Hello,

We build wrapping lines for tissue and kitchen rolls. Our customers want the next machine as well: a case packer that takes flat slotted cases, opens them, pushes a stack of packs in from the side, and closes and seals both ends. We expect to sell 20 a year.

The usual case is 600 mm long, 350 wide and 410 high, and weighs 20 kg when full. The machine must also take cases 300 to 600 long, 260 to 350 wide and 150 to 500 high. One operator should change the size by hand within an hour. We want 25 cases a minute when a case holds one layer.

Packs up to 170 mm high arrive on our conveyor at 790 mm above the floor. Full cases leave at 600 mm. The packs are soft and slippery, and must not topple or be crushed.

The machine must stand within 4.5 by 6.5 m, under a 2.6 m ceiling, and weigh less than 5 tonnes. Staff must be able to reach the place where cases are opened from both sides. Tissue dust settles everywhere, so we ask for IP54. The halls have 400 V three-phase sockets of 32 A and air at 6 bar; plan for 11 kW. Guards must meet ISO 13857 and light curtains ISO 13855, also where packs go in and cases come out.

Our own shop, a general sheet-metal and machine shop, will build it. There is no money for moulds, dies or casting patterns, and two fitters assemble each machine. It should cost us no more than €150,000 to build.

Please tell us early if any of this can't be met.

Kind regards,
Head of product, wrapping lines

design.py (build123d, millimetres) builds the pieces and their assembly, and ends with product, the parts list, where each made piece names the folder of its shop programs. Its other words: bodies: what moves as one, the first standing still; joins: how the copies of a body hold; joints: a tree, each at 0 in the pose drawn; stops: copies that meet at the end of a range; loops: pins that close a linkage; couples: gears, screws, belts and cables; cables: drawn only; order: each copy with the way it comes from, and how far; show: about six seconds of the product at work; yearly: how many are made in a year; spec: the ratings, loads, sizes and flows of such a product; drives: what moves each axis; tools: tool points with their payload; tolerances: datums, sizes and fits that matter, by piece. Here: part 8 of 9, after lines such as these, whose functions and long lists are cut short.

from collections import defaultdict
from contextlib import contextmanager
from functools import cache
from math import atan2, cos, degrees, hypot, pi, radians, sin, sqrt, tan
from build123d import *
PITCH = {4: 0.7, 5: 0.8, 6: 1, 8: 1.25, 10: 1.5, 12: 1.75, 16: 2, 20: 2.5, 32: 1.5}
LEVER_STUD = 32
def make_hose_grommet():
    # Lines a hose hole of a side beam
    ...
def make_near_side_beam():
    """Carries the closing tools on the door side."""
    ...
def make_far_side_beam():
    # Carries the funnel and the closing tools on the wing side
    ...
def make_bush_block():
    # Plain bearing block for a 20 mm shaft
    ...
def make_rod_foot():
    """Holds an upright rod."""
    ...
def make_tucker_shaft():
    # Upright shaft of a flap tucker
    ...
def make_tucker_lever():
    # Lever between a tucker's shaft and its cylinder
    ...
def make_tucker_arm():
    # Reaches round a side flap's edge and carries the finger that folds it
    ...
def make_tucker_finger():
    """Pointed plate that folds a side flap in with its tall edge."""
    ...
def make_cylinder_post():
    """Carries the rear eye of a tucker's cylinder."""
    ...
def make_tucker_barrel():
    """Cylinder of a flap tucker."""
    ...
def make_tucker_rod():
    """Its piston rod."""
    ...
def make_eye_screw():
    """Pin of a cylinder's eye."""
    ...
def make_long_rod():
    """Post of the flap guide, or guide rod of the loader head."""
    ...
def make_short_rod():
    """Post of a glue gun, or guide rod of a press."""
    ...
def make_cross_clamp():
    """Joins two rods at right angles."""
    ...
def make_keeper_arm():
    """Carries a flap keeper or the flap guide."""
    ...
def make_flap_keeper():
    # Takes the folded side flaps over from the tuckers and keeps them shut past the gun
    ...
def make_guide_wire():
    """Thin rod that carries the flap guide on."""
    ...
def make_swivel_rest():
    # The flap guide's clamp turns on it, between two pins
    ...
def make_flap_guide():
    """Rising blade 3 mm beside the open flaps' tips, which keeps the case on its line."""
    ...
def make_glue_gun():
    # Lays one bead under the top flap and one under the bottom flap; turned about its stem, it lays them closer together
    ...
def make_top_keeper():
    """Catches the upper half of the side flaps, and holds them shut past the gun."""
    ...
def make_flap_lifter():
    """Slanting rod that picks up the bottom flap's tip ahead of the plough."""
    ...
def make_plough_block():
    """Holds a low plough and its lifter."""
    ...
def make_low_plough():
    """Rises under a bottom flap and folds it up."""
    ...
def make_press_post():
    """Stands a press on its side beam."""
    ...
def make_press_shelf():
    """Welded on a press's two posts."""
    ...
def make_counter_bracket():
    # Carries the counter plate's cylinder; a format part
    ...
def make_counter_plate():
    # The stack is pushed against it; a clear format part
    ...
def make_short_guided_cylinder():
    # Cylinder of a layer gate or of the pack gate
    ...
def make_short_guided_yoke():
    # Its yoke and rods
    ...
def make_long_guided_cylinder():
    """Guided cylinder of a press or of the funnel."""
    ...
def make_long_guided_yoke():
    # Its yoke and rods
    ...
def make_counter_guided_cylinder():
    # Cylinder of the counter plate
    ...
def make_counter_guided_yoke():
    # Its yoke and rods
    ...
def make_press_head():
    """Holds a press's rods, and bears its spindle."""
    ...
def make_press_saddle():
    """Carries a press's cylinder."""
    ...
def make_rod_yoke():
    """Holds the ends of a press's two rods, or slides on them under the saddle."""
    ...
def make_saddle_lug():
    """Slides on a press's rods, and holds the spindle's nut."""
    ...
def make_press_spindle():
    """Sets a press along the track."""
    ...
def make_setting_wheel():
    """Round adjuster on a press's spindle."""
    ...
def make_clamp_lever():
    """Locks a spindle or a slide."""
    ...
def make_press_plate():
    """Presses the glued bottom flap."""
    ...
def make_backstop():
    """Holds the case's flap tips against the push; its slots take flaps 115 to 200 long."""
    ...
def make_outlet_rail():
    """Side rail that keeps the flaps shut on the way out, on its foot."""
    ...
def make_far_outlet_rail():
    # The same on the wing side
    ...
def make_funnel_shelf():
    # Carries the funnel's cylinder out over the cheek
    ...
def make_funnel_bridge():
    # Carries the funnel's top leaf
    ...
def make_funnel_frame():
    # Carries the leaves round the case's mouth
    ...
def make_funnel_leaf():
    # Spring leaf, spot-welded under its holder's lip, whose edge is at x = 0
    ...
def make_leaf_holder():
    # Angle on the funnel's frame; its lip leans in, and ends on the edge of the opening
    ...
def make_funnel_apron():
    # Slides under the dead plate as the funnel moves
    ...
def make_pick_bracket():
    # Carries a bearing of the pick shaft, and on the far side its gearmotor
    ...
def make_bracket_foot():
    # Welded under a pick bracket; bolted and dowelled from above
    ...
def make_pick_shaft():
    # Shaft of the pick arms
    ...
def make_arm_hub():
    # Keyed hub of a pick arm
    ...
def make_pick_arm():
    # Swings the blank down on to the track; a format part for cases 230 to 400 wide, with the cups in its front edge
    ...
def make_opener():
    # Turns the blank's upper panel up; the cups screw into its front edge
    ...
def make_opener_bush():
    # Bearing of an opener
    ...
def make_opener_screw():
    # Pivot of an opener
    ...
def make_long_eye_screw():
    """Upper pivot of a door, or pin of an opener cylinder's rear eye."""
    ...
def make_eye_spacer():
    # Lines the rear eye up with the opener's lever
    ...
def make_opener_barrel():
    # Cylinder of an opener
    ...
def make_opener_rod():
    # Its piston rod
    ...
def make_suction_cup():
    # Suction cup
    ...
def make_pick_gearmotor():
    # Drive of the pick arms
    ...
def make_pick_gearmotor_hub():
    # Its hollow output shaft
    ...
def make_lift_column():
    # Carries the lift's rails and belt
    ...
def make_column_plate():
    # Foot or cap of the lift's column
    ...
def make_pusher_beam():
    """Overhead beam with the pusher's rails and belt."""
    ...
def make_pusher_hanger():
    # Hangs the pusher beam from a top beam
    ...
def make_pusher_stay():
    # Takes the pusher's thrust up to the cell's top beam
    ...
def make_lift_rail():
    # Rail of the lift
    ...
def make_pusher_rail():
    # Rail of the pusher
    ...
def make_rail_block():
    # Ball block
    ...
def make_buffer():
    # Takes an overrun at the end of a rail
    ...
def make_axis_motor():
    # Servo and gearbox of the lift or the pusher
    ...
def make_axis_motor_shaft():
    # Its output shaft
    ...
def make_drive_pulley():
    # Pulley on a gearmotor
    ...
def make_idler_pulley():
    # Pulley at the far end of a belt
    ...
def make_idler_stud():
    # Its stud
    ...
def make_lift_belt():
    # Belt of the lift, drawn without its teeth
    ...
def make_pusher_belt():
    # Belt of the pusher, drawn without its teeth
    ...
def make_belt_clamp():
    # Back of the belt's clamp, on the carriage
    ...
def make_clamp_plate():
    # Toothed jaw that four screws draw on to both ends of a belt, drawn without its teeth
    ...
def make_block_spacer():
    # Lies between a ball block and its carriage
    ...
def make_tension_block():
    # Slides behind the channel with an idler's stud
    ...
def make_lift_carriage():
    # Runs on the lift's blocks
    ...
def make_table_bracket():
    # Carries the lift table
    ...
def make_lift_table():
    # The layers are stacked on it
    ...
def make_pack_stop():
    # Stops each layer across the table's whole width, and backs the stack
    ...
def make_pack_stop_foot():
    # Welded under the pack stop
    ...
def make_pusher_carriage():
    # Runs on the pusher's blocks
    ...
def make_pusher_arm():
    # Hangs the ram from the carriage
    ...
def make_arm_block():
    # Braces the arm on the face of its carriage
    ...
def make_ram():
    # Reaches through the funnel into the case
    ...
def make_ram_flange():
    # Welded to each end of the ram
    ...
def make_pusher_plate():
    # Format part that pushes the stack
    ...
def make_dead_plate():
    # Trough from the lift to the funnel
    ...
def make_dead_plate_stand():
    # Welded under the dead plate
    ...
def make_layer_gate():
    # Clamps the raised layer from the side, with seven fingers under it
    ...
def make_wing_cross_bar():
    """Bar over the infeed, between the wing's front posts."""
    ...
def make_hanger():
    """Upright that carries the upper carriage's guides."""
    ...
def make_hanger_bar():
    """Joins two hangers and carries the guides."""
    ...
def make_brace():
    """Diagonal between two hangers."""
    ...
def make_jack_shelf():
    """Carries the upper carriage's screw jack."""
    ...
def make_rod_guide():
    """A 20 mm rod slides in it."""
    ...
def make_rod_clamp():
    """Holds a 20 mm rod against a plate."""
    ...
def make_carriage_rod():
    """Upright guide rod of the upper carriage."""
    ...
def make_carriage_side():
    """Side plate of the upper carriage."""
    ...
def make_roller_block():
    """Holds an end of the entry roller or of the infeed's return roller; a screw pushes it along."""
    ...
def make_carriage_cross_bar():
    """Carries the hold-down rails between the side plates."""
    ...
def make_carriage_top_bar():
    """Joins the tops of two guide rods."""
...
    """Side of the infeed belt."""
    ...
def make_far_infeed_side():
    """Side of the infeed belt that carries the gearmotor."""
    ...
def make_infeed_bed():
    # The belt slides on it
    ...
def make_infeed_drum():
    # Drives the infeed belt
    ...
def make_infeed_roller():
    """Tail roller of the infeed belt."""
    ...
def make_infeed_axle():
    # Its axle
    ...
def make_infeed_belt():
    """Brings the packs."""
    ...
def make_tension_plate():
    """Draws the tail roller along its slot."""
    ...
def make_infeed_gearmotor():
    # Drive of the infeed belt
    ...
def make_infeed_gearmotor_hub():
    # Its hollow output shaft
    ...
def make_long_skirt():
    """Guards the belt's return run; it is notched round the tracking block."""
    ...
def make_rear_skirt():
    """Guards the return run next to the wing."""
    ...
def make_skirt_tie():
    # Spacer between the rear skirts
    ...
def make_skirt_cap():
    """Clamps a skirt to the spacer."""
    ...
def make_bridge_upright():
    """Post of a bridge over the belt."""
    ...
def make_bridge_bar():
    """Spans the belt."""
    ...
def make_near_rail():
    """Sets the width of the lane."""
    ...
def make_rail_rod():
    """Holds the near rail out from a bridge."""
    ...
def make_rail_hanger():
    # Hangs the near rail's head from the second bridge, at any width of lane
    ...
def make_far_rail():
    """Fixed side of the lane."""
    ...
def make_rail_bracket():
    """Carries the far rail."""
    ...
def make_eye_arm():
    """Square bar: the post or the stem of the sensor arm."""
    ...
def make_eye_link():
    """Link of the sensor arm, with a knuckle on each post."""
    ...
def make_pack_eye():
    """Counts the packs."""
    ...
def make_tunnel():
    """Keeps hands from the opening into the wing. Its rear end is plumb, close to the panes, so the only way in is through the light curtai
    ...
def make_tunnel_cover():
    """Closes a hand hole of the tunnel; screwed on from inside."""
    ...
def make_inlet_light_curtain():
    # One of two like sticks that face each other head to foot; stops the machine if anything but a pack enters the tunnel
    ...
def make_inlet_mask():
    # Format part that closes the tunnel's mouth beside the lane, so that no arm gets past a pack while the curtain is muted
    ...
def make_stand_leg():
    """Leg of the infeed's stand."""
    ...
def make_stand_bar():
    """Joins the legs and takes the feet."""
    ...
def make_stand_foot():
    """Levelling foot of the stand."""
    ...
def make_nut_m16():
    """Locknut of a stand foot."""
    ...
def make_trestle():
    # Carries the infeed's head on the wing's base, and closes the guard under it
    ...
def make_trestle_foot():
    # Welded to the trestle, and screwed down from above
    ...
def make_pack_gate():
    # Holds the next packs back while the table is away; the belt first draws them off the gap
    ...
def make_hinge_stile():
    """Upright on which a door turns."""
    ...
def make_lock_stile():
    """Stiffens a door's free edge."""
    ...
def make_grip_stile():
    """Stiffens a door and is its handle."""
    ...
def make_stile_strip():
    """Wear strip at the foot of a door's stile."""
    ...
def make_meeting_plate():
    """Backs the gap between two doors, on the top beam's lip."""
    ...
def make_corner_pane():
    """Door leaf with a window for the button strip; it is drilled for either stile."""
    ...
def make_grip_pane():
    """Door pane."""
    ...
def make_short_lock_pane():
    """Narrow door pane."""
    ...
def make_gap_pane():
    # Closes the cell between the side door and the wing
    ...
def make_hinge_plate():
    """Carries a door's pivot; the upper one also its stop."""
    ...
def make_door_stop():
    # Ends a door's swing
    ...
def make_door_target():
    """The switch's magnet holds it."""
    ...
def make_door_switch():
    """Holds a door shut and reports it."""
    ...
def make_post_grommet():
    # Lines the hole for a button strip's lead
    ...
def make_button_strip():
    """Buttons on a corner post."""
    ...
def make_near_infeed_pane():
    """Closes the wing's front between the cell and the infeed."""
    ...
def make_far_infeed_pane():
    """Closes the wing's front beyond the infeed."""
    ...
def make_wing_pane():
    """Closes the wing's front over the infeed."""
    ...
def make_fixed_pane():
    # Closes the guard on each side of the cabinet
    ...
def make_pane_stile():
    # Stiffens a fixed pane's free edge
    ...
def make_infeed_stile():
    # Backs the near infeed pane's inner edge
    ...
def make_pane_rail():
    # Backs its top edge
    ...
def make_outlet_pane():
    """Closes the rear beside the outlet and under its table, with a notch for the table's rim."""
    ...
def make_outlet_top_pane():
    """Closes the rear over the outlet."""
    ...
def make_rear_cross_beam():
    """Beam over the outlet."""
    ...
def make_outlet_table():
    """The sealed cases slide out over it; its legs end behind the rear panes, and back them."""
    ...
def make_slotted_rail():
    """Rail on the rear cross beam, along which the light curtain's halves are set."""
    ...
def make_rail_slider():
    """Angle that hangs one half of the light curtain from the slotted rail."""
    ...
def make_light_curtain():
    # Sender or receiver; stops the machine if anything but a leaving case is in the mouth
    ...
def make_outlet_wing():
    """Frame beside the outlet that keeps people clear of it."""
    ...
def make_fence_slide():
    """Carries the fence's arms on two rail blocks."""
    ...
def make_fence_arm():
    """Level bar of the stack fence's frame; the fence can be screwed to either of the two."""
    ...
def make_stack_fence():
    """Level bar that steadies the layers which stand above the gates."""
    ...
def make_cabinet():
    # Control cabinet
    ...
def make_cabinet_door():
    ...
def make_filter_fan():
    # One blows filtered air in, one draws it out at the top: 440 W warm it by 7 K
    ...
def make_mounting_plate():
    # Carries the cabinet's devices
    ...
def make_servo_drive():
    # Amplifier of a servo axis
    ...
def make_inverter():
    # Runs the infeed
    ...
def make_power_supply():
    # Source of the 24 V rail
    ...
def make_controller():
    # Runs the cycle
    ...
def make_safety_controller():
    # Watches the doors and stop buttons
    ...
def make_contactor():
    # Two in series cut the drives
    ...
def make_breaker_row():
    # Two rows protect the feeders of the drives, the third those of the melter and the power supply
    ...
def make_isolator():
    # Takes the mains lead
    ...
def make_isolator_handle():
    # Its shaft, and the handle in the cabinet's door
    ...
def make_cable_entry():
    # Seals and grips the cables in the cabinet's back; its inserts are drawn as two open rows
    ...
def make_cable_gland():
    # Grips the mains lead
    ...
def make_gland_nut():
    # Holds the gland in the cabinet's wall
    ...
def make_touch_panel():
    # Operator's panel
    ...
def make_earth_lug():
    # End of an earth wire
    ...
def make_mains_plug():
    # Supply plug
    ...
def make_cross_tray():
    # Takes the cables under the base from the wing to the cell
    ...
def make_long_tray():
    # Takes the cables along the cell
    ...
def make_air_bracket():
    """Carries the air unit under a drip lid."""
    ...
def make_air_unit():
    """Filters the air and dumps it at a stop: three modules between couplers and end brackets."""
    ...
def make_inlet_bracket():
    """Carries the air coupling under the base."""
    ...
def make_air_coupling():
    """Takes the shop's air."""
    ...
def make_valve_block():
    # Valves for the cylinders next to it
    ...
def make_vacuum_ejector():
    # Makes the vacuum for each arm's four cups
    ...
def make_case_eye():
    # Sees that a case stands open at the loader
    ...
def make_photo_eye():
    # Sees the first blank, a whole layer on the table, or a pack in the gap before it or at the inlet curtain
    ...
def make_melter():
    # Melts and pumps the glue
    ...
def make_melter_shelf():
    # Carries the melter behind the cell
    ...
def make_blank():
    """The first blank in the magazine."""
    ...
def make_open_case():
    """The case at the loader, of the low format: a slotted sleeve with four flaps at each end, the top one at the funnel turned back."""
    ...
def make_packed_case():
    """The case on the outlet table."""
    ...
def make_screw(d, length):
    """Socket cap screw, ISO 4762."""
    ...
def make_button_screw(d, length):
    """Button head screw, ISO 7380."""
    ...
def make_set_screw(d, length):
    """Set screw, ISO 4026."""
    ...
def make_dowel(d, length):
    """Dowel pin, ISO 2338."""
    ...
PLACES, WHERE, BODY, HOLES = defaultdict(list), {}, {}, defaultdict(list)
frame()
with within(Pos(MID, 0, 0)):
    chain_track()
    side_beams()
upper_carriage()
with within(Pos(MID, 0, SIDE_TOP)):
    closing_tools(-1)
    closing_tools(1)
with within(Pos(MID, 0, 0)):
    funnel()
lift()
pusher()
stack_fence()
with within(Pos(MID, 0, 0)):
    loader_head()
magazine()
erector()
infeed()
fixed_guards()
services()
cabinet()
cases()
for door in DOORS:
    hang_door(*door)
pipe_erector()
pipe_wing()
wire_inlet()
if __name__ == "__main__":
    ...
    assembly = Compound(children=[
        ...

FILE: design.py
        *[at * make_hose_grommet() for at in PLACES["Hose grommet"]],  # Hose grommet
        *[at * make_near_side_beam() for at in PLACES["Near side beam"]],  # Near side beam
        *[at * make_far_side_beam() for at in PLACES["Far side beam"]],  # Far side beam
        *[at * make_bush_block() for at in PLACES["Bush block"]],  # Bush block
        *[at * make_rod_foot() for at in PLACES["Rod foot"]],  # Rod foot
        *[at * make_tucker_shaft() for at in PLACES["Tucker shaft"]],  # Tucker shaft
        *[at * make_tucker_lever() for at in PLACES["Tucker lever"]],  # Tucker lever
        *[at * make_tucker_arm() for at in PLACES["Tucker arm"]],  # Tucker arm
        *[at * make_tucker_finger() for at in PLACES["Tucker finger"]],  # Tucker finger
        *[at * make_cylinder_post() for at in PLACES["Cylinder post"]],  # Cylinder post
        *[at * make_tucker_barrel() for at in PLACES["Tucker barrel"]],  # Tucker barrel
        *[at * make_tucker_rod() for at in PLACES["Tucker rod"]],  # Tucker rod
        *[at * make_eye_screw() for at in PLACES["Eye screw"]],  # Eye screw
        *[at * make_long_rod() for at in PLACES["Long rod"]],  # Long rod
        *[at * make_short_rod() for at in PLACES["Short rod"]],  # Short rod
        *[at * make_cross_clamp() for at in PLACES["Cross clamp"]],  # Cross clamp
        *[at * make_keeper_arm() for at in PLACES["Keeper arm"]],  # Keeper arm
        *[at * make_flap_keeper() for at in PLACES["Flap keeper"]],  # Flap keeper
        *[at * make_guide_wire() for at in PLACES["Guide wire"]],  # Guide wire
        *[at * make_swivel_rest() for at in PLACES["Swivel rest"]],  # Swivel rest
        *[at * make_flap_guide() for at in PLACES["Flap guide"]],  # Flap guide
        *[at * make_glue_gun() for at in PLACES["Glue gun"]],  # Glue gun
        *[at * make_top_keeper() for at in PLACES["Top keeper"]],  # Top keeper
        *[at * make_flap_lifter() for at in PLACES["Flap lifter"]],  # Flap lifter
        *[at * make_plough_block() for at in PLACES["Plough block"]],  # Plough block
        *[at * make_low_plough() for at in PLACES["Low plough"]],  # Low plough
        *[at * make_press_post() for at in PLACES["Press post"]],  # Press post
        *[at * make_press_shelf() for at in PLACES["Press shelf"]],  # Press shelf
        *[at * make_counter_bracket() for at in PLACES["Counter bracket"]],  # Counter bracket
        *[at * make_counter_plate() for at in PLACES["Counter plate"]],  # Counter plate
        *[at * make_short_guided_cylinder() for at in PLACES["Short guided cylinder"]],  # Short guided cylinder
        *[at * make_short_guided_yoke() for at in PLACES["Short guided yoke"]],  # Short guided yoke
        *[at * make_long_guided_cylinder() for at in PLACES["Long guided cylinder"]],  # Long guided cylinder
        *[at * make_long_guided_yoke() for at in PLACES["Long guided yoke"]],  # Long guided yoke
        *[at * make_counter_guided_cylinder() for at in PLACES["Counter guided cylinder"]],  # Counter guided cylinder
        *[at * make_counter_guided_yoke() for at in PLACES["Counter guided yoke"]],  # Counter guided yoke
        *[at * make_press_head() for at in PLACES["Press head"]],  # Press head
        *[at * make_press_saddle() for at in PLACES["Press saddle"]],  # Press saddle
        *[at * make_rod_yoke() for at in PLACES["Rod yoke"]],  # Rod yoke
        *[at * make_saddle_lug() for at in PLACES["Saddle lug"]],  # Saddle lug
        *[at * make_press_spindle() for at in PLACES["Press spindle"]],  # Press spindle
        *[at * make_setting_wheel() for at in PLACES["Setting wheel"]],  # Setting wheel
        *[at * make_clamp_lever() for at in PLACES["Clamp lever"]],  # Clamp lever
        *[at * make_press_plate() for at in PLACES["Press plate"]],  # Press plate
        *[at * make_backstop() for at in PLACES["Backstop"]],  # Backstop
        *[at * make_outlet_rail() for at in PLACES["Outlet rail"]],  # Outlet rail
        *[at * make_far_outlet_rail() for at in PLACES["Far outlet rail"]],  # Far outlet rail
        *[at * make_funnel_shelf() for at in PLACES["Funnel shelf"]],  # Funnel shelf
        *[at * make_funnel_bridge() for at in PLACES["Funnel bridge"]],  # Funnel bridge
        *[at * make_funnel_frame() for at in PLACES["Funnel frame"]],  # Funnel frame
        *[at * make_funnel_leaf() for at in PLACES["Funnel leaf"]],  # Funnel leaf
        *[at * make_leaf_holder() for at in PLACES["Leaf holder"]],  # Leaf holder
        *[at * make_funnel_apron() for at in PLACES["Funnel apron"]],  # Funnel apron
        *[at * make_pick_bracket() for at in PLACES["Pick bracket"]],  # Pick bracket
        *[at * make_bracket_foot() for at in PLACES["Bracket foot"]],  # Bracket foot
        *[at * make_pick_shaft() for at in PLACES["Pick shaft"]],  # Pick shaft
        *[at * make_arm_hub() for at in PLACES["Arm hub"]],  # Arm hub
        *[at * make_pick_arm() for at in PLACES["Pick arm"]],  # Pick arm
        *[at * make_opener() for at in PLACES["Opener"]],  # Opener
        *[at * make_opener_bush() for at in PLACES["Opener bush"]],  # Opener bush
        *[at * make_opener_screw() for at in PLACES["Opener screw"]],  # Opener screw
        *[at * make_long_eye_screw() for at in PLACES["Long eye screw"]],  # Long eye screw
        *[at * make_eye_spacer() for at in PLACES["Eye spacer"]],  # Eye spacer
        *[at * make_opener_barrel() for at in PLACES["Opener barrel"]],  # Opener barrel
        *[at * make_opener_rod() for at in PLACES["Opener rod"]],  # Opener rod
        *[at * make_suction_cup() for at in PLACES["Suction cup"]],  # Suction cup
        *[at * make_pick_gearmotor() for at in PLACES["Pick gearmotor"]],  # Pick gearmotor
        *[at * make_pick_gearmotor_hub() for at in PLACES["Pick gearmotor hub"]],  # Pick gearmotor hub
        *[at * make_lift_column() for at in PLACES["Lift column"]],  # Lift column
        *[at * make_column_plate() for at in PLACES["Column plate"]],  # Column plate
        *[at * make_pusher_beam() for at in PLACES["Pusher beam"]],  # Pusher beam
        *[at * make_pusher_hanger() for at in PLACES["Pusher hanger"]],  # Pusher hanger
        *[at * make_pusher_stay() for at in PLACES["Pusher stay"]],  # Pusher stay
        *[at * make_lift_rail() for at in PLACES["Lift rail"]],  # Lift rail
        *[at * make_pusher_rail() for at in PLACES["Pusher rail"]],  # Pusher rail
        *[at * make_rail_block() for at in PLACES["Rail block"]],  # Rail block
        *[at * make_buffer() for at in PLACES["Buffer"]],  # Buffer
        *[at * make_axis_motor() for at in PLACES["Axis motor"]],  # Axis motor
        *[at * make_axis_motor_shaft() for at in PLACES["Axis motor shaft"]],  # Axis motor shaft
        *[at * make_drive_pulley() for at in PLACES["Drive pulley"]],  # Drive pulley
        *[at * make_idler_pulley() for at in PLACES["Idler pulley"]],  # Idler pulley
        *[at * make_idler_stud() for at in PLACES["Idler stud"]],  # Idler stud
        *[at * make_lift_belt() for at in PLACES["Lift belt"]],  # Lift belt
        *[at * make_pusher_belt() for at in PLACES["Pusher belt"]],  # Pusher belt
        *[at * make_belt_clamp() for at in PLACES["Belt clamp"]],  # Belt clamp
        *[at * make_clamp_plate() for at in PLACES["Clamp plate"]],  # Clamp plate
        *[at * make_block_spacer() for at in PLACES["Block spacer"]],  # Block spacer
        *[at * make_tension_block() for at in PLACES["Tension block"]],  # Tension block
        *[at * make_lift_carriage() for at in PLACES["Lift carriage"]],  # Lift carriage
        *[at * make_table_bracket() for at in PLACES["Table bracket"]],  # Table bracket
        *[at * make_lift_table() for at in PLACES["Lift table"]],  # Lift table
        *[at * make_pack_stop() for at in PLACES["Pack stop"]],  # Pack stop
        *[at * make_pack_stop_foot() for at in PLACES["Pack stop foot"]],  # Pack stop foot
        *[at * make_pusher_carriage() for at in PLACES["Pusher carriage"]],  # Pusher carriage
        *[at * make_pusher_arm() for at in PLACES["Pusher arm"]],  # Pusher arm
        *[at * make_arm_block() for at in PLACES["Arm block"]],  # Arm block
        *[at * make_ram() for at in PLACES["Ram"]],  # Ram
        *[at * make_ram_flange() for at in PLACES["Ram flange"]],  # Ram flange
        *[at * make_pusher_plate() for at in PLACES["Pusher plate"]],  # Pusher plate
        *[at * make_dead_plate() for at in PLACES["Dead plate"]],  # Dead plate
        *[at * make_dead_plate_stand() for at in PLACES["Dead plate stand"]],  # Dead plate stand
        *[at * make_layer_gate() for at in PLACES["Layer gate"]],  # Layer gate
        *[at * make_wing_cross_bar() for at in PLACES["Wing cross bar"]],  # Wing cross bar
        *[at * make_hanger() for at in PLACES["Hanger"]],  # Hanger
        *[at * make_hanger_bar() for at in PLACES["Hanger bar"]],  # Hanger bar
        *[at * make_brace() for at in PLACES["Brace"]],  # Brace
        *[at * make_jack_shelf() for at in PLACES["Jack shelf"]],  # Jack shelf
        *[at * make_rod_guide() for at in PLACES["Rod guide"]],  # Rod guide
        *[at * make_rod_clamp() for at in PLACES["Rod clamp"]],  # Rod clamp
        *[at * make_carriage_rod() for at in PLACES["Carriage rod"]],  # Carriage rod
        *[at * make_carriage_side() for at in PLACES["Carriage side"]],  # Carriage side
        *[at * make_roller_block() for at in PLACES["Roller block"]],  # Roller block
        *[at * make_carriage_cross_bar() for at in PLACES["Carriage cross bar"]],  # Carriage cross bar
        *[at * make_carriage_top_bar() for at in PLACES["Carriage top bar"]],  # Carriage top bar
        *[at * make_carriage_yoke() for at in PLACES["Carriage yoke"]],  # Carriage yoke
        *[at * make_entry_roller() for at in PLACES["Entry roller"]],  # Entry roller
        *[at * make_exit_drum() for at in PLACES["Exit drum"]],  # Exit drum
        *[at * make_top_belt() for at in PLACES["Top belt"]],  # Top belt
        *[at * make_entry_tie() for at in PLACES["Entry tie"]],  # Entry tie
        *[at * make_entry_guide() for at in PLACES["Entry guide"]],  # Entry guide
        *[at * make_entry_link() for at in PLACES["Entry link"]],  # Entry link
        *[at * make_top_rail() for at in PLACES["Top rail"]],  # Top rail
        *[at * make_loader_shelf() for at in PLACES["Loader shelf"]],  # Loader shelf
        *[at * make_loader_jack_input() for at in PLACES["Loader jack input"]],  # Loader jack input
        *[at * make_wheel_arm() for at in PLACES["Wheel arm"]],  # Wheel arm
        *[at * make_loader_yoke() for at in PLACES["Loader yoke"]],  # Loader yoke
        *[at * make_loader_frame() for at in PLACES["Loader frame"]],  # Loader frame
        *[at * make_funnel_fork() for at in PLACES["Funnel fork"]],  # Funnel fork
        *[at * make_tip_hanger() for at in PLACES["Tip hanger"]],  # Tip hanger
        *[at * make_tip_guide() for at in PLACES["Tip guide"]],  # Tip guide
        *[at * make_hold_down_arm() for at in PLACES["Hold down arm"]],  # Hold down arm
        *[at * make_squaring_bar() for at in PLACES["Squaring bar"]],  # Squaring bar
        *[at * make_squaring_leaf() for at in PLACES["Squaring leaf"]],  # Squaring leaf
        *[at * make_high_plough() for at in PLACES["High plough"]],  # High plough
        *[at * make_jack_housing() for at in PLACES["Jack housing"]],  # Jack housing
        *[at * make_jack_nut() for at in PLACES["Jack nut"]],  # Jack nut
        *[at * make_top_jack_input() for at in PLACES["Top jack input"]],  # Top jack input
        *[at * make_jack_spindle() for at in PLACES["Jack spindle"]],  # Jack spindle
        *[at * make_top_link_chain() for at in PLACES["Top link chain"]],  # Top link chain
        *[at * make_near_magazine_cheek() for at in PLACES["Near magazine cheek"]],  # Near magazine cheek
        *[at * make_far_magazine_cheek() for at in PLACES["Far magazine cheek"]],  # Far magazine cheek
        *[at * make_magazine_tie() for at in PLACES["Magazine tie"]],  # Magazine tie
        *[at * make_magazine_apron() for at in PLACES["Magazine apron"]],  # Magazine apron
        *[at * make_lift_block() for at in PLACES["Lift block"]],  # Lift block
        *[at * make_feed_plate() for at in PLACES["Feed plate"]],  # Feed plate
        *[at * make_feed_bed() for at in PLACES["Feed bed"]],  # Feed bed
        *[at * make_feed_shaft() for at in PLACES["Feed shaft"]],  # Feed shaft
        *[at * make_feed_pulley() for at in PLACES["Feed pulley"]],  # Feed pulley
        *[at * make_feed_idler() for at in PLACES["Feed idler"]],  # Feed idler
        *[at * make_feed_idler_axle() for at in PLACES["Feed idler axle"]],  # Feed idler axle
        *[at * make_feed_belt() for at in PLACES["Feed belt"]],  # Feed belt
        *[at * make_feed_gearmotor() for at in PLACES["Feed gearmotor"]],  # Feed gearmotor
        *[at * make_feed_gearmotor_hub() for at in PLACES["Feed gearmotor hub"]],  # Feed gearmotor hub
        *[at * make_blank_lip() for at in PLACES["Blank lip"]],  # Blank lip
        *[at * make_bed_shaft() for at in PLACES["Bed shaft"]],  # Bed shaft
        *[at * make_guide_spindle() for at in PLACES["Guide spindle"]],  # Guide spindle
        *[at * make_lift_spindle() for at in PLACES["Lift spindle"]],  # Lift spindle
        *[at * make_spindle_nut() for at in PLACES["Spindle nut"]],  # Spindle nut
        *[at * make_bed_side() for at in PLACES["Bed side"]],  # Bed side
        *[at * make_near_blank_guide() for at in PLACES["Near blank guide"]],  # Near blank guide
        *[at * make_far_blank_guide() for at in PLACES["Far blank guide"]],  # Far blank guide
        *[at * make_near_gate_guide() for at in PLACES["Near gate guide"]],  # Near gate guide
        *[at * make_far_gate_guide() for at in PLACES["Far gate guide"]],  # Far gate guide
        *[at * make_backing_rod() for at in PLACES["Backing rod"]],  # Backing rod
        *[at * make_backing_rod_block() for at in PLACES["Backing rod block"]],  # Backing rod block
        *[at * make_backing_slider() for at in PLACES["Backing slider"]],  # Backing slider
        *[at * make_near_backing_plate() for at in PLACES["Near backing plate"]],  # Near backing plate
        *[at * make_far_backing_plate() for at in PLACES["Far backing plate"]],  # Far backing plate
        *[at * make_handle() for at in PLACES["Handle"]],  # Handle
        *[at * make_clamp_knob() for at in PLACES["Clamp knob"]],  # Clamp knob
        *[at * make_gate_plate() for at in PLACES["Gate plate"]],  # Gate plate
        *[at * make_gate_tie() for at in PLACES["Gate tie"]],  # Gate tie
        *[at * make_gate_bar() for at in PLACES["Gate bar"]],  # Gate bar
        *[at * make_gate_mask() for at in PLACES["Gate mask"]],  # Gate mask
        *[at * make_mask_bar() for at in PLACES["Mask bar"]],  # Mask bar
        *[at * make_finger_rod() for at in PLACES["Finger rod"]],  # Finger rod
        *[at * make_finger_bar() for at in PLACES["Finger bar"]],  # Finger bar
        *[at * make_finger() for at in PLACES["Finger"]],  # Finger
        *[at * make_finger_jack_input() for at in PLACES["Finger jack input"]],  # Finger jack input
        *[at * make_finger_jack_spindle() for at in PLACES["Finger jack spindle"]],  # Finger jack spindle
        *[at * make_second_finger_spindle() for at in PLACES["Second finger spindle"]],  # Second finger spindle
        *[at * make_link_chain() for at in PLACES["Link chain"]],  # Link chain
        *[at * make_spindle_block() for at in PLACES["Spindle block"]],  # Spindle block
        *[at * make_chain_rest() for at in PLACES["Chain rest"]],  # Chain rest
        *[at * make_bed_jack_input() for at in PLACES["Bed jack input"]],  # Bed jack input

        *[at * make_lift_foot() for at in PLACES["Lift foot"]],  # Lift foot
        *[at * make_lift_pad() for at in PLACES["Lift pad"]],  # Lift pad
        *[at * make_lift_rod() for at in PLACES["Lift rod"]],  # Lift rod
        *[at * make_bed_link_chain() for at in PLACES["Bed link chain"]],  # Bed link chain
        *[at * make_chain_guide() for at in PLACES["Chain guide"]],  # Chain guide
        *[at * make_near_filler_panel() for at in PLACES["Near filler panel"]],  # Near filler panel
        *[at * make_far_filler_panel() for at in PLACES["Far filler panel"]],  # Far filler panel
        *[at * make_gate_hood() for at in PLACES["Gate hood"]],  # Gate hood
        *[at * make_near_infeed_side() for at in PLACES["Near infeed side"]],  # Near infeed side
        *[at * make_far_infeed_side() for at in PLACES["Far infeed side"]],  # Far infeed side
        *[at * make_infeed_bed() for at in PLACES["Infeed bed"]],  # Infeed bed
        *[at * make_infeed_drum() for at in PLACES["Infeed drum"]],  # Infeed drum
        *[at * make_infeed_roller() for at in PLACES["Infeed roller"]],  # Infeed roller
        *[at * make_infeed_axle() for at in PLACES["Infeed axle"]],  # Infeed axle
        *[at * make_infeed_belt() for at in PLACES["Infeed belt"]],  # Infeed belt
        *[at * make_tension_plate() for at in PLACES["Tension plate"]],  # Tension plate
        *[at * make_infeed_gearmotor() for at in PLACES["Infeed gearmotor"]],  # Infeed gearmotor
        *[at * make_infeed_gearmotor_hub() for at in PLACES["Infeed gearmotor hub"]],  # Infeed gearmotor hub
        *[at * make_long_skirt() for at in PLACES["Long skirt"]],  # Long skirt
        *[at * make_rear_skirt() for at in PLACES["Rear skirt"]],  # Rear skirt
        *[at * make_skirt_tie() for at in PLACES["Skirt tie"]],  # Skirt tie
        *[at * make_skirt_cap() for at in PLACES["Skirt cap"]],  # Skirt cap
        *[at * make_bridge_upright() for at in PLACES["Bridge upright"]],  # Bridge upright
        *[at * make_bridge_bar() for at in PLACES["Bridge bar"]],  # Bridge bar
        *[at * make_near_rail() for at in PLACES["Near rail"]],  # Near rail
        *[at * make_rail_rod() for at in PLACES["Rail rod"]],  # Rail rod
        *[at * make_rail_hanger() for at in PLACES["Rail hanger"]],  # Rail hanger
        *[at * make_far_rail() for at in PLACES["Far rail"]],  # Far rail
        *[at * make_rail_bracket() for at in PLACES["Rail bracket"]],  # Rail bracket
        *[at * make_eye_arm() for at in PLACES["Eye arm"]],  # Eye arm
        *[at * make_eye_link() for at in PLACES["Eye link"]],  # Eye link
        *[at * make_pack_eye() for at in PLACES["Pack eye"]],  # Pack eye
        *[at * make_tunnel() for at in PLACES["Tunnel"]],  # Tunnel
        *[at * make_tunnel_cover() for at in PLACES["Tunnel cover"]],  # Tunnel cover
        *[at * make_inlet_light_curtain() for at in PLACES["Inlet light curtain"]],  # Inlet light curtain
        *[at * make_inlet_mask() for at in PLACES["Inlet mask"]],  # Inlet mask
        *[at * make_stand_leg() for at in PLACES["Stand leg"]],  # Stand leg
        *[at * make_stand_bar() for at in PLACES["Stand bar"]],  # Stand bar
        *[at * make_stand_foot() for at in PLACES["Stand foot"]],  # Stand foot
        *[at * make_nut_m16() for at in PLACES["Nut M16"]],  # Nut M16
        *[at * make_trestle() for at in PLACES["Trestle"]],  # Trestle
        *[at * make_trestle_foot() for at in PLACES["Trestle foot"]],  # Trestle foot
        *[at * make_pack_gate() for at in PLACES["Pack gate"]],  # Pack gate
        *[at * make_hinge_stile() for at in PLACES["Hinge stile"]],  # Hinge stile
        *[at * make_lock_stile() for at in PLACES["Lock stile"]],  # Lock stile
        *[at * make_grip_stile() for at in PLACES["Grip stile"]],  # Grip stile
        *[at * make_stile_strip() for at in PLACES["Stile strip"]],  # Stile strip
        *[at * make_meeting_plate() for at in PLACES["Meeting plate"]],  # Meeting plate
        *[at * make_corner_pane() for at in PLACES["Corner pane"]],  # Corner pane
        *[at * make_grip_pane() for at in PLACES["Grip pane"]],  # Grip pane
        *[at * make_short_lock_pane() for at in PLACES["Short lock pane"]],  # Short lock pane
        *[at * make_gap_pane() for at in PLACES["Gap pane"]],  # Gap pane
        *[at * make_hinge_plate() for at in PLACES["Hinge plate"]],  # Hinge plate
        *[at * make_door_stop() for at in PLACES["Door stop"]],  # Door stop
        *[at * make_door_target() for at in PLACES["Door target"]],  # Door target
        *[at * make_door_switch() for at in PLACES["Door switch"]],  # Door switch
        *[at * make_post_grommet() for at in PLACES["Post grommet"]],  # Post grommet
        *[at * make_button_strip() for at in PLACES["Button strip"]],  # Button strip
        *[at * make_near_infeed_pane() for at in PLACES["Near infeed pane"]],  # Near infeed pane
        *[at * make_far_infeed_pane() for at in PLACES["Far infeed pane"]],  # Far infeed pane
        *[at * make_wing_pane() for at in PLACES["Wing pane"]],  # Wing pane
        *[at * make_fixed_pane() for at in PLACES["Fixed pane"]],  # Fixed pane
        *[at * make_pane_stile() for at in PLACES["Pane stile"]],  # Pane stile
        *[at * make_infeed_stile() for at in PLACES["Infeed stile"]],  # Infeed stile
        *[at * make_pane_rail() for at in PLACES["Pane rail"]],  # Pane rail
        *[at * make_outlet_pane() for at in PLACES["Outlet pane"]],  # Outlet pane
        *[at * make_outlet_top_pane() for at in PLACES["Outlet top pane"]],  # Outlet top pane
        *[at * make_rear_cross_beam() for at in PLACES["Rear cross beam"]],  # Rear cross beam
        *[at * make_outlet_table() for at in PLACES["Outlet table"]],  # Outlet table
        *[at * make_slotted_rail() for at in PLACES["Slotted rail"]],  # Slotted rail
        *[at * make_rail_slider() for at in PLACES["Rail slider"]],  # Rail slider
        *[at * make_light_curtain() for at in PLACES["Light curtain"]],  # Light curtain
        *[at * make_outlet_wing() for at in PLACES["Outlet wing"]],  # Outlet wing
        *[at * make_fence_slide() for at in PLACES["Fence slide"]],  # Fence slide
        *[at * make_fence_arm() for at in PLACES["Fence arm"]],  # Fence arm
        *[at * make_stack_fence() for at in PLACES["Stack fence"]],  # Stack fence
        *[at * make_cabinet() for at in PLACES["Cabinet"]],  # Cabinet
        *[at * make_cabinet_door() for at in PLACES["Cabinet door"]],  # Cabinet door
        *[at * make_filter_fan() for at in PLACES["Filter fan"]],  # Filter fan
        *[at * make_mounting_plate() for at in PLACES["Mounting plate"]],  # Mounting plate
        *[at * make_servo_drive() for at in PLACES["Servo drive"]],  # Servo drive
        *[at * make_inverter() for at in PLACES["Inverter"]],  # Inverter
        *[at * make_power_supply() for at in PLACES["Power supply"]],  # Power supply
        *[at * make_controller() for at in PLACES["Controller"]],  # Controller
        *[at * make_safety_controller() for at in PLACES["Safety controller"]],  # Safety controller
        *[at * make_contactor() for at in PLACES["Contactor"]],  # Contactor
        *[at * make_breaker_row() for at in PLACES["Breaker row"]],  # Breaker row
        *[at * make_isolator() for at in PLACES["Isolator"]],  # Isolator
        *[at * make_isolator_handle() for at in PLACES["Isolator handle"]],  # Isolator handle
        *[at * make_cable_entry() for at in PLACES["Cable entry"]],  # Cable entry
        *[at * make_cable_gland() for at in PLACES["Cable gland"]],  # Cable gland
        *[at * make_gland_nut() for at in PLACES["Gland nut"]],  # Gland nut
        *[at * make_touch_panel() for at in PLACES["Touch panel"]],  # Touch panel
        *[at * make_earth_lug() for at in PLACES["Earth lug"]],  # Earth lug
        *[at * make_mains_plug() for at in PLACES["Mains plug"]],  # Mains plug
        *[at * make_cross_tray() for at in PLACES["Cross tray"]],  # Cross tray
        *[at * make_long_tray() for at in PLACES["Long tray"]],  # Long tray
        *[at * make_air_bracket() for at in PLACES["Air bracket"]],  # Air bracket
        *[at * make_air_unit() for at in PLACES["Air unit"]],  # Air unit
        *[at * make_inlet_bracket() for at in PLACES["Inlet bracket"]],  # Inlet bracket
        *[at * make_air_coupling() for at in PLACES["Air coupling"]],  # Air coupling
        *[at * make_valve_block() for at in PLACES["Valve block"]],  # Valve block
        *[at * make_vacuum_ejector() for at in PLACES["Vacuum ejector"]],  # Vacuum ejector
        *[at * make_case_eye() for at in PLACES["Case eye"]],  # Case eye
        *[at * make_photo_eye() for at in PLACES["Photo eye"]],  # Photo eye
        *[at * make_melter() for at in PLACES["Melter"]],  # Melter
        *[at * make_melter_shelf() for at in PLACES["Melter shelf"]],  # Melter shelf
        *[at * make_blank() for at in PLACES["Blank"]],  # Blank
        *[at * make_open_case() for at in PLACES["Open case"]],  # Open case
        *[at * make_packed_case() for at in PLACES["Packed case"]],  # Packed case
        *[at * make_screw(5, 20) for at in PLACES["Screw M5x20"]],  # Screw M5x20
        *[at * make_screw(5, 35) for at in PLACES["Screw M5x35"]],  # Screw M5x35
        *[at * make_screw(6, 20) for at in PLACES["Screw M6x20"]],  # Screw M6x20
        *[at * make_screw(6, 25) for at in PLACES["Screw M6x25"]],  # Screw M6x25
        *[at * make_screw(6, 40) for at in PLACES["Screw M6x40"]],  # Screw M6x40
        *[at * make_screw(6, 50) for at in PLACES["Screw M6x50"]],  # Screw M6x50
        *[at * make_screw(6, 60) for at in PLACES["Screw M6x60"]],  # Screw M6x60
        *[at * make_screw(6, 70) for at in PLACES["Screw M6x70"]],  # Screw M6x70
        *[at * make_screw(8, 16) for at in PLACES["Screw M8x16"]],  # Screw M8x16
        *[at * make_screw(8, 20) for at in PLACES["Screw M8x20"]],  # Screw M8x20
        *[at * make_screw(8, 30) for at in PLACES["Screw M8x30"]],  # Screw M8x30
        *[at * make_screw(8, 40) for at in PLACES["Screw M8x40"]],  # Screw M8x40
        *[at * make_screw(8, 80) for at in PLACES["Screw M8x80"]],  # Screw M8x80
        *[at * make_screw(8, 110) for at in PLACES["Screw M8x110"]],  # Screw M8x110
        *[at * make_screw(10, 20) for at in PLACES["Screw M10x20"]],  # Screw M10x20
        *[at * make_screw(10, 25) for at in PLACES["Screw M10x25"]],  # Screw M10x25
        *[at * make_screw(10, 35) for at in PLACES["Screw M10x35"]],  # Screw M10x35
        *[at * make_screw(10, 70) for at in PLACES["Screw M10x70"]],  # Screw M10x70
        *[at * make_screw(12, 35) for at in PLACES["Screw M12x35"]],  # Screw M12x35
        *[at * make_button_screw(4, 16) for at in PLACES["Button screw M4x16"]],  # Button screw M4x16
        *[at * make_button_screw(5, 8) for at in PLACES["Button screw M5x8"]],  # Button screw M5x8
        *[at * make_button_screw(5, 12) for at in PLACES["Button screw M5x12"]],  # Button screw M5x12
        *[at * make_button_screw(6, 10) for at in PLACES["Button screw M6x10"]],  # Button screw M6x10
        *[at * make_button_screw(6, 16) for at in PLACES["Button screw M6x16"]],  # Button screw M6x16
        *[at * make_button_screw(6, 20) for at in PLACES["Button screw M6x20"]],  # Button screw M6x20
        *[at * make_button_screw(8, 25) for at in PLACES["Button screw M8x25"]],  # Button screw M8x25
        *[at * make_button_screw(10, 16) for at in PLACES["Button screw M10x16"]],  # Button screw M10x16
        *[at * make_set_screw(6, 8) for at in PLACES["Set screw M6x8"]],  # Set screw M6x8
        *[at * make_set_screw(8, 10) for at in PLACES["Set screw M8x10"]],  # Set screw M8x10
        *[at * make_dowel(6, 12) for at in PLACES["Dowel 6x12"]],  # Dowel 6x12
    ])


def threads(piece):
    """The tapped holes of a piece."""
    found = [{"male": False, "d": d, "pitch": PITCH[d], "from": list(mouth), "to": [round(m + i * depth, 3) for m, i in zip(mouth, inward)]} for mouth, inward,
        d, depth, thread in HOLES[piece] if thread]
    return found


def male(d, start, end):
    return [{"male": True, "d": d, "pitch": PITCH[d], "from": list(start), "to": list(end)}]


def made(piece, material, finish, own=(), **more):
    tapped = threads(piece) + list(own)
    return {piece: {"folder": piece.lower().replace(" ", "_"), "material": material, "finish": finish, **({"threads": tapped} if tapped else {}), **more}}


def bought(piece, name, material, finish, grams, own=(), **more):
    tapped = threads(piece) + list(own)
    return {piece: {"bought": name, "material": material, "finish": finish, "grams": grams, **({"threads": tapped} if tapped else {}), **more}}


STEEL, SHAFT_STEEL, STAINLESS, ALU, ALU_SHEET, ACETAL = "mild steel S235", "steel C45", "stainless steel 304", "aluminium 6061-T6", "aluminium 5052-H32", "acetal (POM)"
SPRING_STRIP = "stainless spring steel 301"
WHITE, SATIN, DARK, BOARD = "#f1f1f1 paint", "#dcdddf paint", "#6b6d70 paint", "#7a5a3a paint"
BRIGHT, ANODISED, BLACK = "stainless steel", "anodised aluminium", "black plastic"
STANDARDS = {"Screw": "ISO4762", "Button screw": "ISO7380", "Set screw": "ISO4026", "Dowel": "ISO2338"}

product = {
    "name": "Side-loading case packer for tissue packs",
    "yearly": 20,
    "pieces": {
        **bought("Housing 20", "flange bearing unit UCFL204, sealed", "cast iron", SATIN, 330),
        **bought("Ring 20", "flange bearing unit UCFL204, sealed", "steel", BRIGHT, 110),
        **bought("Housing 40", "flange bearing unit UCFL208, sealed", "cast iron", SATIN, 1200),
        **bought("Ring 40", "flange bearing unit UCFL208, sealed", "steel", BRIGHT, 380),
        "Nut M10": {"bought": "ISO4032 M10"},
        "Nut M8": {"bought": "ISO4032 M8"},
        **bought("Large washer", "large washer ISO 7093 M6", "stainless steel", BRIGHT, 3),
        **bought("Washer M8", "washer ISO 7089 M8", "stainless steel", BRIGHT, 2),
        **bought("Washer M10", "washer ISO 7089 M10", "stainless steel", BRIGHT, 4),
        **bought("Key 14", "parallel key DIN 6885 A 5x5x28", "steel", BRIGHT, 5),
        **bought("Key 20", "parallel key DIN 6885 A 6x6x28", "steel", BRIGHT, 8),
        **bought("Key 25", "parallel key DIN 6885 A 8x7x32", "steel", BRIGHT, 13),
        **bought("Key 40", "parallel key DIN 6885 A 12x8x40", "steel", BRIGHT, 28),
        **bought("Long key 30", "parallel key DIN 6885 A 8x7x70", "steel", BRIGHT, 30),
        **bought("Collar 20", "shaft collar DIN 705 A20", "steel", BRIGHT, 52),
        **bought("Collar 25", "shaft collar DIN 705 A25", "steel", BRIGHT, 93),
        **bought("Collar 30", "shaft collar DIN 705 A30", "steel", BRIGHT, 108),
        **bought("Handwheel", "spoked handwheel 125 with revolving handle, bore 14 with keyway", "PA6", BLACK, 330),
        **bought("Large handwheel", "spoked handwheel 160 with revolving handle, bore 14 with keyway", "PA6", BLACK, 520),
        **made("Front post", STEEL, WHITE),
        **made("Rear post", STEEL, WHITE),
        **made("Wing post", STEEL, WHITE),
        **made("Foot plate", STEEL, WHITE),
        **made("Post cap", STEEL, WHITE),
        **bought("Foot", "levelling foot 80, stem M20x150", "steel", SATIN, 780, male(20, (0, 0, 45), (0, 0, 185))),
        "Nut M20": {"bought": "ISO4035 M20"},
        **made("Door side top beam", STEEL, WHITE),
        **made("Wing side top beam", STEEL, WHITE),
        **made("End top beam", STEEL, WHITE),
        **made("Wing top beam", STEEL, WHITE),
        **made("Door side base beam", STEEL, WHITE),
        **made("Wing side base beam", STEEL, WHITE),
        **made("End base beam", STEEL, WHITE),
        **made("Wing base beam", STEEL, WHITE),
        **made("Top end plate", STEEL, WHITE),
        **made("Base end plate", STEEL, WHITE),
        **made("Cell bearer", STEEL, WHITE),
        **made("Wing bearer", STEEL, WHITE),
        **made("Bearer flange", STEEL, WHITE),
        **made("Wing link", STEEL, WHITE),
        **made("Low rail", STEEL, WHITE),
        **made("Lip strap", STEEL, WHITE),
        **made("Fascia", STEEL, WHITE),
        **made("Roof tube", STEEL, WHITE),
        **made("Roof sleeve", STEEL, "zinc steel"),
        **made("Kick rail", STEEL, WHITE),
        **made("Kick hanger", STEEL, WHITE),
        **made("Near track plate", STEEL, WHITE),
        **made("Far track plate", STEEL, WHITE),
        **made("Track bar", ACETAL, "white plastic"),
        **made("Bearing plate", STEEL, WHITE),
        **made("Tension lug", STAINLESS, BRIGHT),
        **made("Return strip", STAINLESS, BRIGHT),
        **made("Deck plate", STAINLESS, BRIGHT),
        **made("Chain drive shaft", SHAFT_STEEL, BRIGHT),
        **made("Chain tail shaft", SHAFT_STEEL, BRIGHT),
        **bought("Sprocket", "sprocket 208B, 30 teeth, bore 30 with keyway", "steel", DARK, 2900),
        **bought("Lug chain", "conveyor chain 208B with attachment links", "steel", DARK, 3400),
        **bought("Front attachment links", "conveyor chain 208B with attachment links", "steel", DARK, 1000),
        **bought("Attachment links", "conveyor chain 208B with attachment links", "steel", DARK, 1500),
        **bought("Idler sprocket", "idler sprocket 208B, 30 teeth, with flanged sintered bronze bushes, bore 30", "steel", DARK, 3050),
        **made("Lug", ACETAL, BLACK),
        **bought("Carry axle", "twin idler roller 50x44 with sealed bearings, axle tapped M8", "steel", BRIGHT, 230),
        **bought("Carry roller", "twin idler roller 50x44 with sealed bearings, axle tapped M8", "steel", BRIGHT, 240),
        **bought("Chain gearmotor", "servo gearmotor 400 V 2.1 kW 8 Nm, absolute encoder, bevel gearbox 10:1 with slip clutch, hollow shaft 30", "aluminium",
            DARK, 15500),
        **bought("Chain gearmotor hub", "servo gearmotor 400 V 2.1 kW 8 Nm, absolute encoder, bevel gearbox 10:1 with slip clutch, hollow shaft 30", "steel",
            BRIGHT, 1300),
        **made("Transport cheek", STEEL, WHITE),
        **made("Transport cross shaft", SHAFT_STEEL, BRIGHT),
        **made("Slide shoe", ACETAL, "white plastic"),
        **made("Nut shoe", ALU, ANODISED),
        **bought("Width spindle", "trapezoidal lead screw Tr20x4, right and left hand, ends machined, with bronze nuts", "steel", BRIGHT, 3100),
        **bought("Second width spindle", "trapezoidal lead screw Tr20x4, right and left hand, ends machined, with bronze nuts", "steel", BRIGHT, 3000),
        **bought("Width nut", "trapezoidal lead screw Tr20x4, right and left hand, ends machined, with bronze nuts", "bronze", "bronze", 300),
        **bought("Left width nut", "trapezoidal lead screw Tr20x4, right and left hand, ends machined, with bronze nuts", "bronze", "bronze", 300),
        **bought("Link wheel", "sprocket 06B, 20 teeth, bore 20", "steel", DARK, 260),
        **bought("Counter", "mechanical position indicator, hollow shaft 20", "PA6", "#c9cacc plastic", 60),
        **made("Counter holder", STAINLESS, BRIGHT),
        **bought("Hose grommet", "rubber grommet for a 44 mm hole", "rubber", "black rubber", 7),
        **made("Near side beam", STEEL, WHITE),
        **made("Far side beam", STEEL, WHITE),
        **made("Bush block", ACETAL, "white plastic"),
        **made("Rod foot", ALU, ANODISED),
        **made("Tucker shaft", SHAFT_STEEL, BRIGHT),
        **made("Tucker lever", ALU_SHEET, ANODISED),
        **made("Tucker arm", ALU_SHEET, ANODISED),
        **made("Tucker finger", ALU, "#45474a paint"),
        **made("Cylinder post", SHAFT_STEEL, BRIGHT),
        **bought("Tucker barrel", "air cylinder ISO 6432 25x80, 6 bar, with eyes and two magnetic switches", "aluminium", SATIN, 300),
        **bought("Tucker rod", "air cylinder ISO 6432 25x80, 6 bar, with eyes and two magnetic switches", "steel", BRIGHT, 170),
        **bought("Eye screw", "shoulder screw ISO 7379 10x16 M8", "steel", BRIGHT, 24, male(8, (0, 0, 0), (0, 0, -11.2))),
        **made("Long rod", STAINLESS, BRIGHT),
        **made("Short rod", STAINLESS, BRIGHT),
        **made("Cross clamp", ALU, ANODISED),
        **made("Keeper arm", STAINLESS, BRIGHT),
        **made("Flap keeper", STAINLESS, BRIGHT),
        **made("Guide wire", STAINLESS, BRIGHT),
        **made("Swivel rest", ALU, ANODISED),
        **made("Flap guide", STAINLESS, BRIGHT),
        **bought("Glue gun", "hot-melt gun 230 V 400 W with two angled nozzles, thermostat and thermal fuse, air-opened by a 24 V solenoid valve, on a 20 mm stem", "aluminium", SATIN,
            2300),
        **made("Top keeper", STAINLESS, BRIGHT),
        **made("Flap lifter", STAINLESS, BRIGHT),
        **made("Plough block", ALU, ANODISED),
        **made("Low plough", STAINLESS, BRIGHT),
        **made("Press post", STAINLESS, BRIGHT),
        **made("Press shelf", STAINLESS, BRIGHT),
        **made("Counter bracket", STEEL, WHITE),
        **made("Counter plate", "PC", "clear"),
        **bought("Short guided cylinder", "guided air cylinder 32x50, 6 bar, ball bushes, two magnetic switches", "aluminium", SATIN, 1200),
        **bought("Short guided yoke", "guided air cylinder 32x50, 6 bar, ball bushes, two magnetic switches", "steel", BRIGHT, 850),
        **bought("Long guided cylinder", "guided air cylinder 32x80, 6 bar, ball bushes, two magnetic switches", "aluminium", SATIN, 1530),
        **bought("Long guided yoke", "guided air cylinder 32x80, 6 bar, ball bushes, two magnetic switches", "steel", BRIGHT, 620),
        **bought("Counter guided cylinder", "guided air cylinder 32x200, 6 bar, ball bushes, two magnetic switches", "aluminium", SATIN, 2700),
        **bought("Counter guided yoke", "guided air cylinder 32x200, 6 bar, ball bushes, two magnetic switches", "steel", BRIGHT, 1050),
        **made("Press head", ACETAL, "white plastic"),
        **made("Press saddle", ALU_SHEET, ANODISED),
        **made("Rod yoke", ACETAL, "white plastic"),
        **made("Saddle lug", ACETAL, "white plastic"),
        **bought("Press spindle", "trapezoidal lead screw Tr20x4, ends machined, with a bronze nut", "steel", BRIGHT, 600),
        **bought("Setting wheel", "dished setting wheel 100 with a knurled rim, bore 20", "aluminium", "#8c8e91 paint", 430),
        **bought("Clamp lever", "adjustable clamp lever 63 with a brass-tipped stud M8x32", "zinc", "#8c8e91 paint", 75, male(8, (0, 0, 0), (0, 0, LEVER_STUD))),
        **made("Press plate", STAINLESS, BRIGHT),
        **made("Backstop", STAINLESS, BRIGHT),
        **made("Outlet rail", STEEL, WHITE),
        **made("Far outlet rail", STEEL, WHITE),
        **made("Funnel shelf", ALU_SHEET, ANODISED),
        **made("Funnel bridge", ALU_SHEET, ANODISED),
        **made("Funnel frame", ALU_SHEET, ANODISED),
        **made("Funnel leaf", SPRING_STRIP, BRIGHT, flexible=True),
        **made("Leaf holder", STAINLESS, BRIGHT),
        **made("Funnel apron", STAINLESS, BRIGHT),
        **made("Pick bracket", STEEL, WHITE),
        **made("Bracket foot", STEEL, WHITE),
        **made("Pick shaft", SHAFT_STEEL, BRIGHT),
        **made("Arm hub", STEEL, BRIGHT),
        **made("Pick arm", ALU_SHEET, ANODISED),
        **made("Opener", ALU_SHEET, ANODISED),
        **bought("Opener bush", "flanged polymer bush 12x14x16", "POM", BLACK, 2),
        **bought("Opener screw", "shoulder screw ISO 7379 12x16 M10", "steel", BRIGHT, 36, male(10, (0, 0, 0), (0, 0, -14))),
        **bought("Long eye screw", "shoulder screw ISO 7379 10x32 M8", "steel", BRIGHT, 34, male(8, (0, 0, 0), (0, 0, -11.2))),
        **made("Eye spacer", ALU, ANODISED),
        **bought("Opener barrel", "air cylinder 32x100, 6 bar, with eyes and two magnetic switches", "aluminium", SATIN, 520),
        **bought("Opener rod", "air cylinder 32x100, 6 bar, with eyes and two magnetic switches", "steel", BRIGHT, 210),
        **bought("Suction cup", "bellows suction cup 50, polyurethane, on an M8 fitting", "rubber", "#2f6fb5 rubber", 40, male(8, (0, 0, 0), (0, 0, -12))),
        **bought("Pick gearmotor", "servo gearmotor 400 V 1.9 kW 6 Nm, 24 V brake, absolute encoder, right-angle planetary gearbox 25:1, hollow shaft 40",
            "aluminium", DARK, 21000),
        **bought("Pick gearmotor hub", "servo gearmotor 400 V 1.9 kW 6 Nm, 24 V brake, absolute encoder, right-angle planetary gearbox 25:1, hollow shaft 40",
            "steel", BRIGHT, 1900),
        **made("Lift column", STEEL, WHITE),
        **made("Column plate", STEEL, WHITE),
        **made("Pusher beam", STEEL, WHITE),
        **made("Pusher hanger", STEEL, WHITE),
        **made("Pusher stay", STEEL, WHITE),
        **bought("Lift rail", "profile rail guide 25 with wiped ball blocks", "steel", BRIGHT, 2250),
        **bought("Pusher rail", "profile rail guide 25 with wiped ball blocks", "steel", BRIGHT, 8150),
        **bought("Rail block", "profile rail guide 25 with wiped ball blocks", "steel", BRIGHT, 520),
        **bought("Buffer", "end stop for a size 25 rail: steel block with a polyurethane pad", "steel", "zinc steel", 330),
        **bought("Axis motor", "servo gearmotor 400 V 3 kW 10 Nm, 5000 rpm, 24 V brake, absolute encoder, planetary gearbox 5:1", "aluminium", DARK, 11800),
        **bought("Axis motor shaft", "servo gearmotor 400 V 3 kW 10 Nm, 5000 rpm, 24 V brake, absolute encoder, planetary gearbox 5:1", "steel", BRIGHT, 420),
        **bought("Drive pulley", "timing pulley AT10, 24 teeth, bore 25 with keyway", "aluminium", SATIN, 360),
        **bought("Idler pulley", "idler pulley AT10, 24 teeth, on two sealed bearings and a stud", "aluminium", SATIN, 380),
        **bought("Idler stud", "idler pulley AT10, 24 teeth, on two sealed bearings and a stud", "steel", BRIGHT, 150),
        **bought("Lift belt", "open-ended timing belt 25 AT10, polyurethane with steel cords", "rubber", "black rubber", 290),
        **bought("Pusher belt", "open-ended timing belt 25 AT10, polyurethane with steel cords", "rubber", "black rubber", 830),
        **made("Belt clamp", ALU, ANODISED),
        **bought("Clamp plate", "toothed clamp plate for a 25 AT10 belt, 160x50x10", "aluminium", SATIN, 200),
        **made("Block spacer", ALU, ANODISED),
        **made("Tension block", STEEL, WHITE),
        **made("Lift carriage", ALU_SHEET, ANODISED),
        **made("Table bracket", ALU_SHEET, ANODISED),
        **made("Lift table", STAINLESS, BRIGHT),
        **made("Pack stop", STAINLESS, BRIGHT),
        **made("Pack stop foot", STAINLESS, BRIGHT),
        **made("Pusher carriage", ALU_SHEET, ANODISED),
        **made("Pusher arm", ALU_SHEET, SATIN),
        **made("Arm block", ALU, ANODISED),
        **made("Ram", STEEL, WHITE),
        **made("Ram flange", STEEL, WHITE),
        **made("Pusher plate", ALU_SHEET, ANODISED),
        **made("Dead plate", STAINLESS, BRIGHT),
        **made("Dead plate stand", STAINLESS, BRIGHT),
        **made("Layer gate", STAINLESS, BRIGHT),
        **made("Wing cross bar", STEEL, WHITE),
        **made("Hanger", STEEL, WHITE),
        **made("Hanger bar", STEEL, WHITE),
        **made("Brace", STAINLESS, BRIGHT),
        **made("Jack shelf", ALU, SATIN),
        **made("Rod guide", ACETAL, "white plastic"),
        **made("Rod clamp", ALU, ANODISED),
        **made("Carriage rod", SHAFT_STEEL, BRIGHT),
        **made("Carriage side", STEEL, WHITE),
        **made("Roller block", STEEL, DARK),
        **made("Carriage cross bar", ALU, SATIN),
        **made("Carriage top bar", ALU, SATIN),
        **made("Carriage yoke", ALU_SHEET, SATIN),
        **bought("Entry roller", "conveyor roller 50x888, stainless, with sealed bearings for a 25 mm axle", "steel", BRIGHT, 1750),
        **bought("Exit drum", "crowned belt drum 50x184 with 20 mm journals", "steel", BRIGHT, 3300),
        **bought("Top belt", "flat belt 150x2, black polyurethane, spliced in place", "rubber", "black rubber", 850),
        **made("Entry tie", STAINLESS, BRIGHT),
        **made("Entry guide", STAINLESS, BRIGHT),
        **made("Entry link", ALU, ANODISED),
        **made("Top rail", STAINLESS, BRIGHT),
        **made("Loader shelf", STEEL, WHITE),
        **bought("Loader jack input", "self-locking screw jack: bevel gearbox 1:1, lead screw Tr20x4, bronze nut", "steel", BRIGHT, 820),
        **made("Wheel arm", ALU_SHEET, ANODISED),
        **made("Loader yoke", ALU_SHEET, ANODISED),
        **made("Loader frame", ALU_SHEET, ANODISED),
        **made("Funnel fork", STAINLESS, BRIGHT),
        **made("Tip hanger", STAINLESS, BRIGHT),
        **made("Tip guide", STAINLESS, BRIGHT),
        **made("Hold down arm", ALU_SHEET, ANODISED),
        **made("Squaring bar", ALU, ANODISED),
        **made("Squaring leaf", SPRING_STRIP, BRIGHT, flexible=True),
        **made("High plough", STAINLESS, BRIGHT),
        **bought("Jack housing", "self-locking screw jack: bevel gearbox 1:1, lead screw Tr20x4, bronze nut", "aluminium", SATIN, 1100),
        **bought("Jack nut", "self-locking screw jack: bevel gearbox 1:1, lead screw Tr20x4, bronze nut", "bronze", "bronze", 300),
        **bought("Top jack input", "self-locking screw jack: bevel gearbox 1:1, lead screw Tr20x4, bronze nut", "steel", BRIGHT, 1700),
        **bought("Jack spindle", "self-locking screw jack: bevel gearbox 1:1, lead screw Tr20x4, bronze nut", "steel", BRIGHT, 1300),
        **bought("Top link chain", "roller chain 06B with a connecting link", "steel", DARK, 410),
        **made("Near magazine cheek", STEEL, WHITE),
        **made("Far magazine cheek", STEEL, WHITE),
        **made("Magazine tie", STEEL, WHITE),
        **made("Magazine apron", STEEL, WHITE),
        **made("Lift block", ACETAL, "white plastic"),
        **made("Feed plate", ALU_SHEET, SATIN),
        **made("Feed bed", ACETAL, "white plastic"),
        **made("Feed shaft", SHAFT_STEEL, BRIGHT),
        **bought("Feed pulley", "lagged flat-belt pulley 110x52, bore 20 with keyway", "aluminium", SATIN, 900),
        **bought("Feed idler", "crowned idler roller 64x52 with sealed bearings, axle tapped M8", "aluminium", SATIN, 290),
        **bought("Feed idler axle", "crowned idler roller 64x52 with sealed bearings, axle tapped M8", "steel", BRIGHT, 130),
        **bought("Feed belt", "flat belt 50x3, white polyurethane with a grip top, endless, can be spliced in place", "rubber", "#e4e4e0 rubber", 420),
        **bought("Feed gearmotor", "three-phase motor 400 V 90 W with worm gearbox 100:1, hollow shaft 20", "aluminium", DARK, 4600),
        **bought("Feed gearmotor hub", "three-phase motor 400 V 90 W with worm gearbox 100:1, hollow shaft 20", "steel", BRIGHT, 600),
        **made("Blank lip", STAINLESS, BRIGHT),
        **made("Bed shaft", SHAFT_STEEL, BRIGHT),
        **bought("Guide spindle", "trapezoidal lead screw Tr20x4, ends machined, with a bronze nut", "steel", BRIGHT, 2900),
        **bought("Lift spindle", "trapezoidal lead screw Tr20x4, ends machined, with a bronze nut", "steel", BRIGHT, 1300),
        **bought("Spindle nut", "trapezoidal lead screw Tr20x4, ends machined, with a bronze nut", "bronze", "bronze", 300),
        **made("Bed side", STEEL, WHITE),
        **made("Near blank guide", STEEL, WHITE),
        **made("Far blank guide", STEEL, WHITE),
        **made("Near gate guide", STEEL, WHITE),
        **made("Far gate guide", STEEL, WHITE),
        **made("Backing rod", STAINLESS, BRIGHT),
        **made("Backing rod block", ALU, ANODISED),
        **made("Backing slider", ALU, ANODISED),
        **made("Near backing plate", STAINLESS, "#9a9c9f paint"),
        **made("Far backing plate", STAINLESS, DARK),
        **bought("Handle", "bow handle 180, tapped M6", "aluminium", SATIN, 140),
        **bought("Clamp knob", "knurled knob 32 with stud M8x25", "PA6", "#8c8e91 plastic", 28, male(8, (0, 0, 0), (0, 0, 25))),
        **made("Gate plate", STEEL, WHITE),
        **made("Gate tie", ALU, "black anodised aluminium"),
        **made("Gate bar", ALU, SATIN),
        **made("Gate mask", "PC", "clear"),
        **made("Mask bar", ALU, ANODISED),
        **made("Finger rod", SHAFT_STEEL, BRIGHT),
        **made("Finger bar", ALU_SHEET, SATIN),
        **made("Finger", STEEL, WHITE),
        **bought("Finger jack input", "self-locking screw jack: bevel gearbox 1:1, lead screw Tr20x4, bronze nut", "steel", BRIGHT, 500),
        **bought("Finger jack spindle", "self-locking screw jack: bevel gearbox 1:1, lead screw Tr20x4, bronze nut", "steel", BRIGHT, 2100),
        **bought("Second finger spindle", "trapezoidal lead screw Tr20x4, ends machined, with a bronze nut", "steel", BRIGHT, 2350),
        **bought("Link chain", "roller chain 06B with a connecting link", "steel", DARK, 1050),
        **made("Spindle block", ACETAL, "white plastic"),
        **made("Chain rest", ACETAL, BLACK),
        **bought("Bed jack input", "self-locking screw jack: bevel gearbox 1:1, lead screw Tr20x4, bronze nut", "steel", BRIGHT, 350),
        **made("Lift foot", STEEL, WHITE),
        **made("Lift pad", ALU_SHEET, ANODISED),
        **made("Lift rod", SHAFT_STEEL, BRIGHT),
        **bought("Bed link chain", "roller chain 06B with a connecting link", "steel", DARK, 1180),
        **made("Chain guide", ACETAL, BLACK),
        **made("Near filler panel", STEEL, WHITE),
        **made("Far filler panel", STEEL, WHITE),
        **made("Gate hood", STEEL, WHITE),
        **made("Near infeed side", STEEL, WHITE),

        **made("Far infeed side", STEEL, WHITE),
        **made("Infeed bed", STAINLESS, BRIGHT),
        **bought("Infeed drum", "lagged drive roller 60x790 with 20 mm journals", "steel", BRIGHT, 6900),
        **bought("Infeed roller", "crowned idler roller 60x790 with sealed bearings, axle tapped M10", "steel", DARK, 3900),
        **bought("Infeed axle", "crowned idler roller 60x790 with sealed bearings, axle tapped M10", "steel", BRIGHT, 3050),
        **bought("Infeed belt", "flat belt 780x3, black polyurethane, endless, can be spliced in place", "rubber", "black rubber", 12500),
        **made("Tension plate", STAINLESS, "#9a9c9f paint"),
        **bought("Infeed gearmotor", "three-phase motor 400 V 0.37 kW with bevel gearbox 10:1, hollow shaft 20", "aluminium", DARK, 11500),
        **bought("Infeed gearmotor hub", "three-phase motor 400 V 0.37 kW with bevel gearbox 10:1, hollow shaft 20", "steel", BRIGHT, 1000),
        **made("Long skirt", STAINLESS, "#9a9c9f paint"),
        **made("Rear skirt", STAINLESS, "#9a9c9f paint"),
        **made("Skirt tie", STAINLESS, BRIGHT),
        **made("Skirt cap", ALU, "#8c8e91 paint"),
        **made("Bridge upright", ALU_SHEET, SATIN),
        **made("Bridge bar", ALU, SATIN),
        **made("Near rail", ALU, ANODISED),
        **made("Rail rod", STAINLESS, BRIGHT),
        **made("Rail hanger", ALU_SHEET, ANODISED),
        **made("Far rail", ALU, ANODISED),
        **made("Rail bracket", ALU_SHEET, SATIN),
        **made("Eye arm", STAINLESS, BRIGHT),
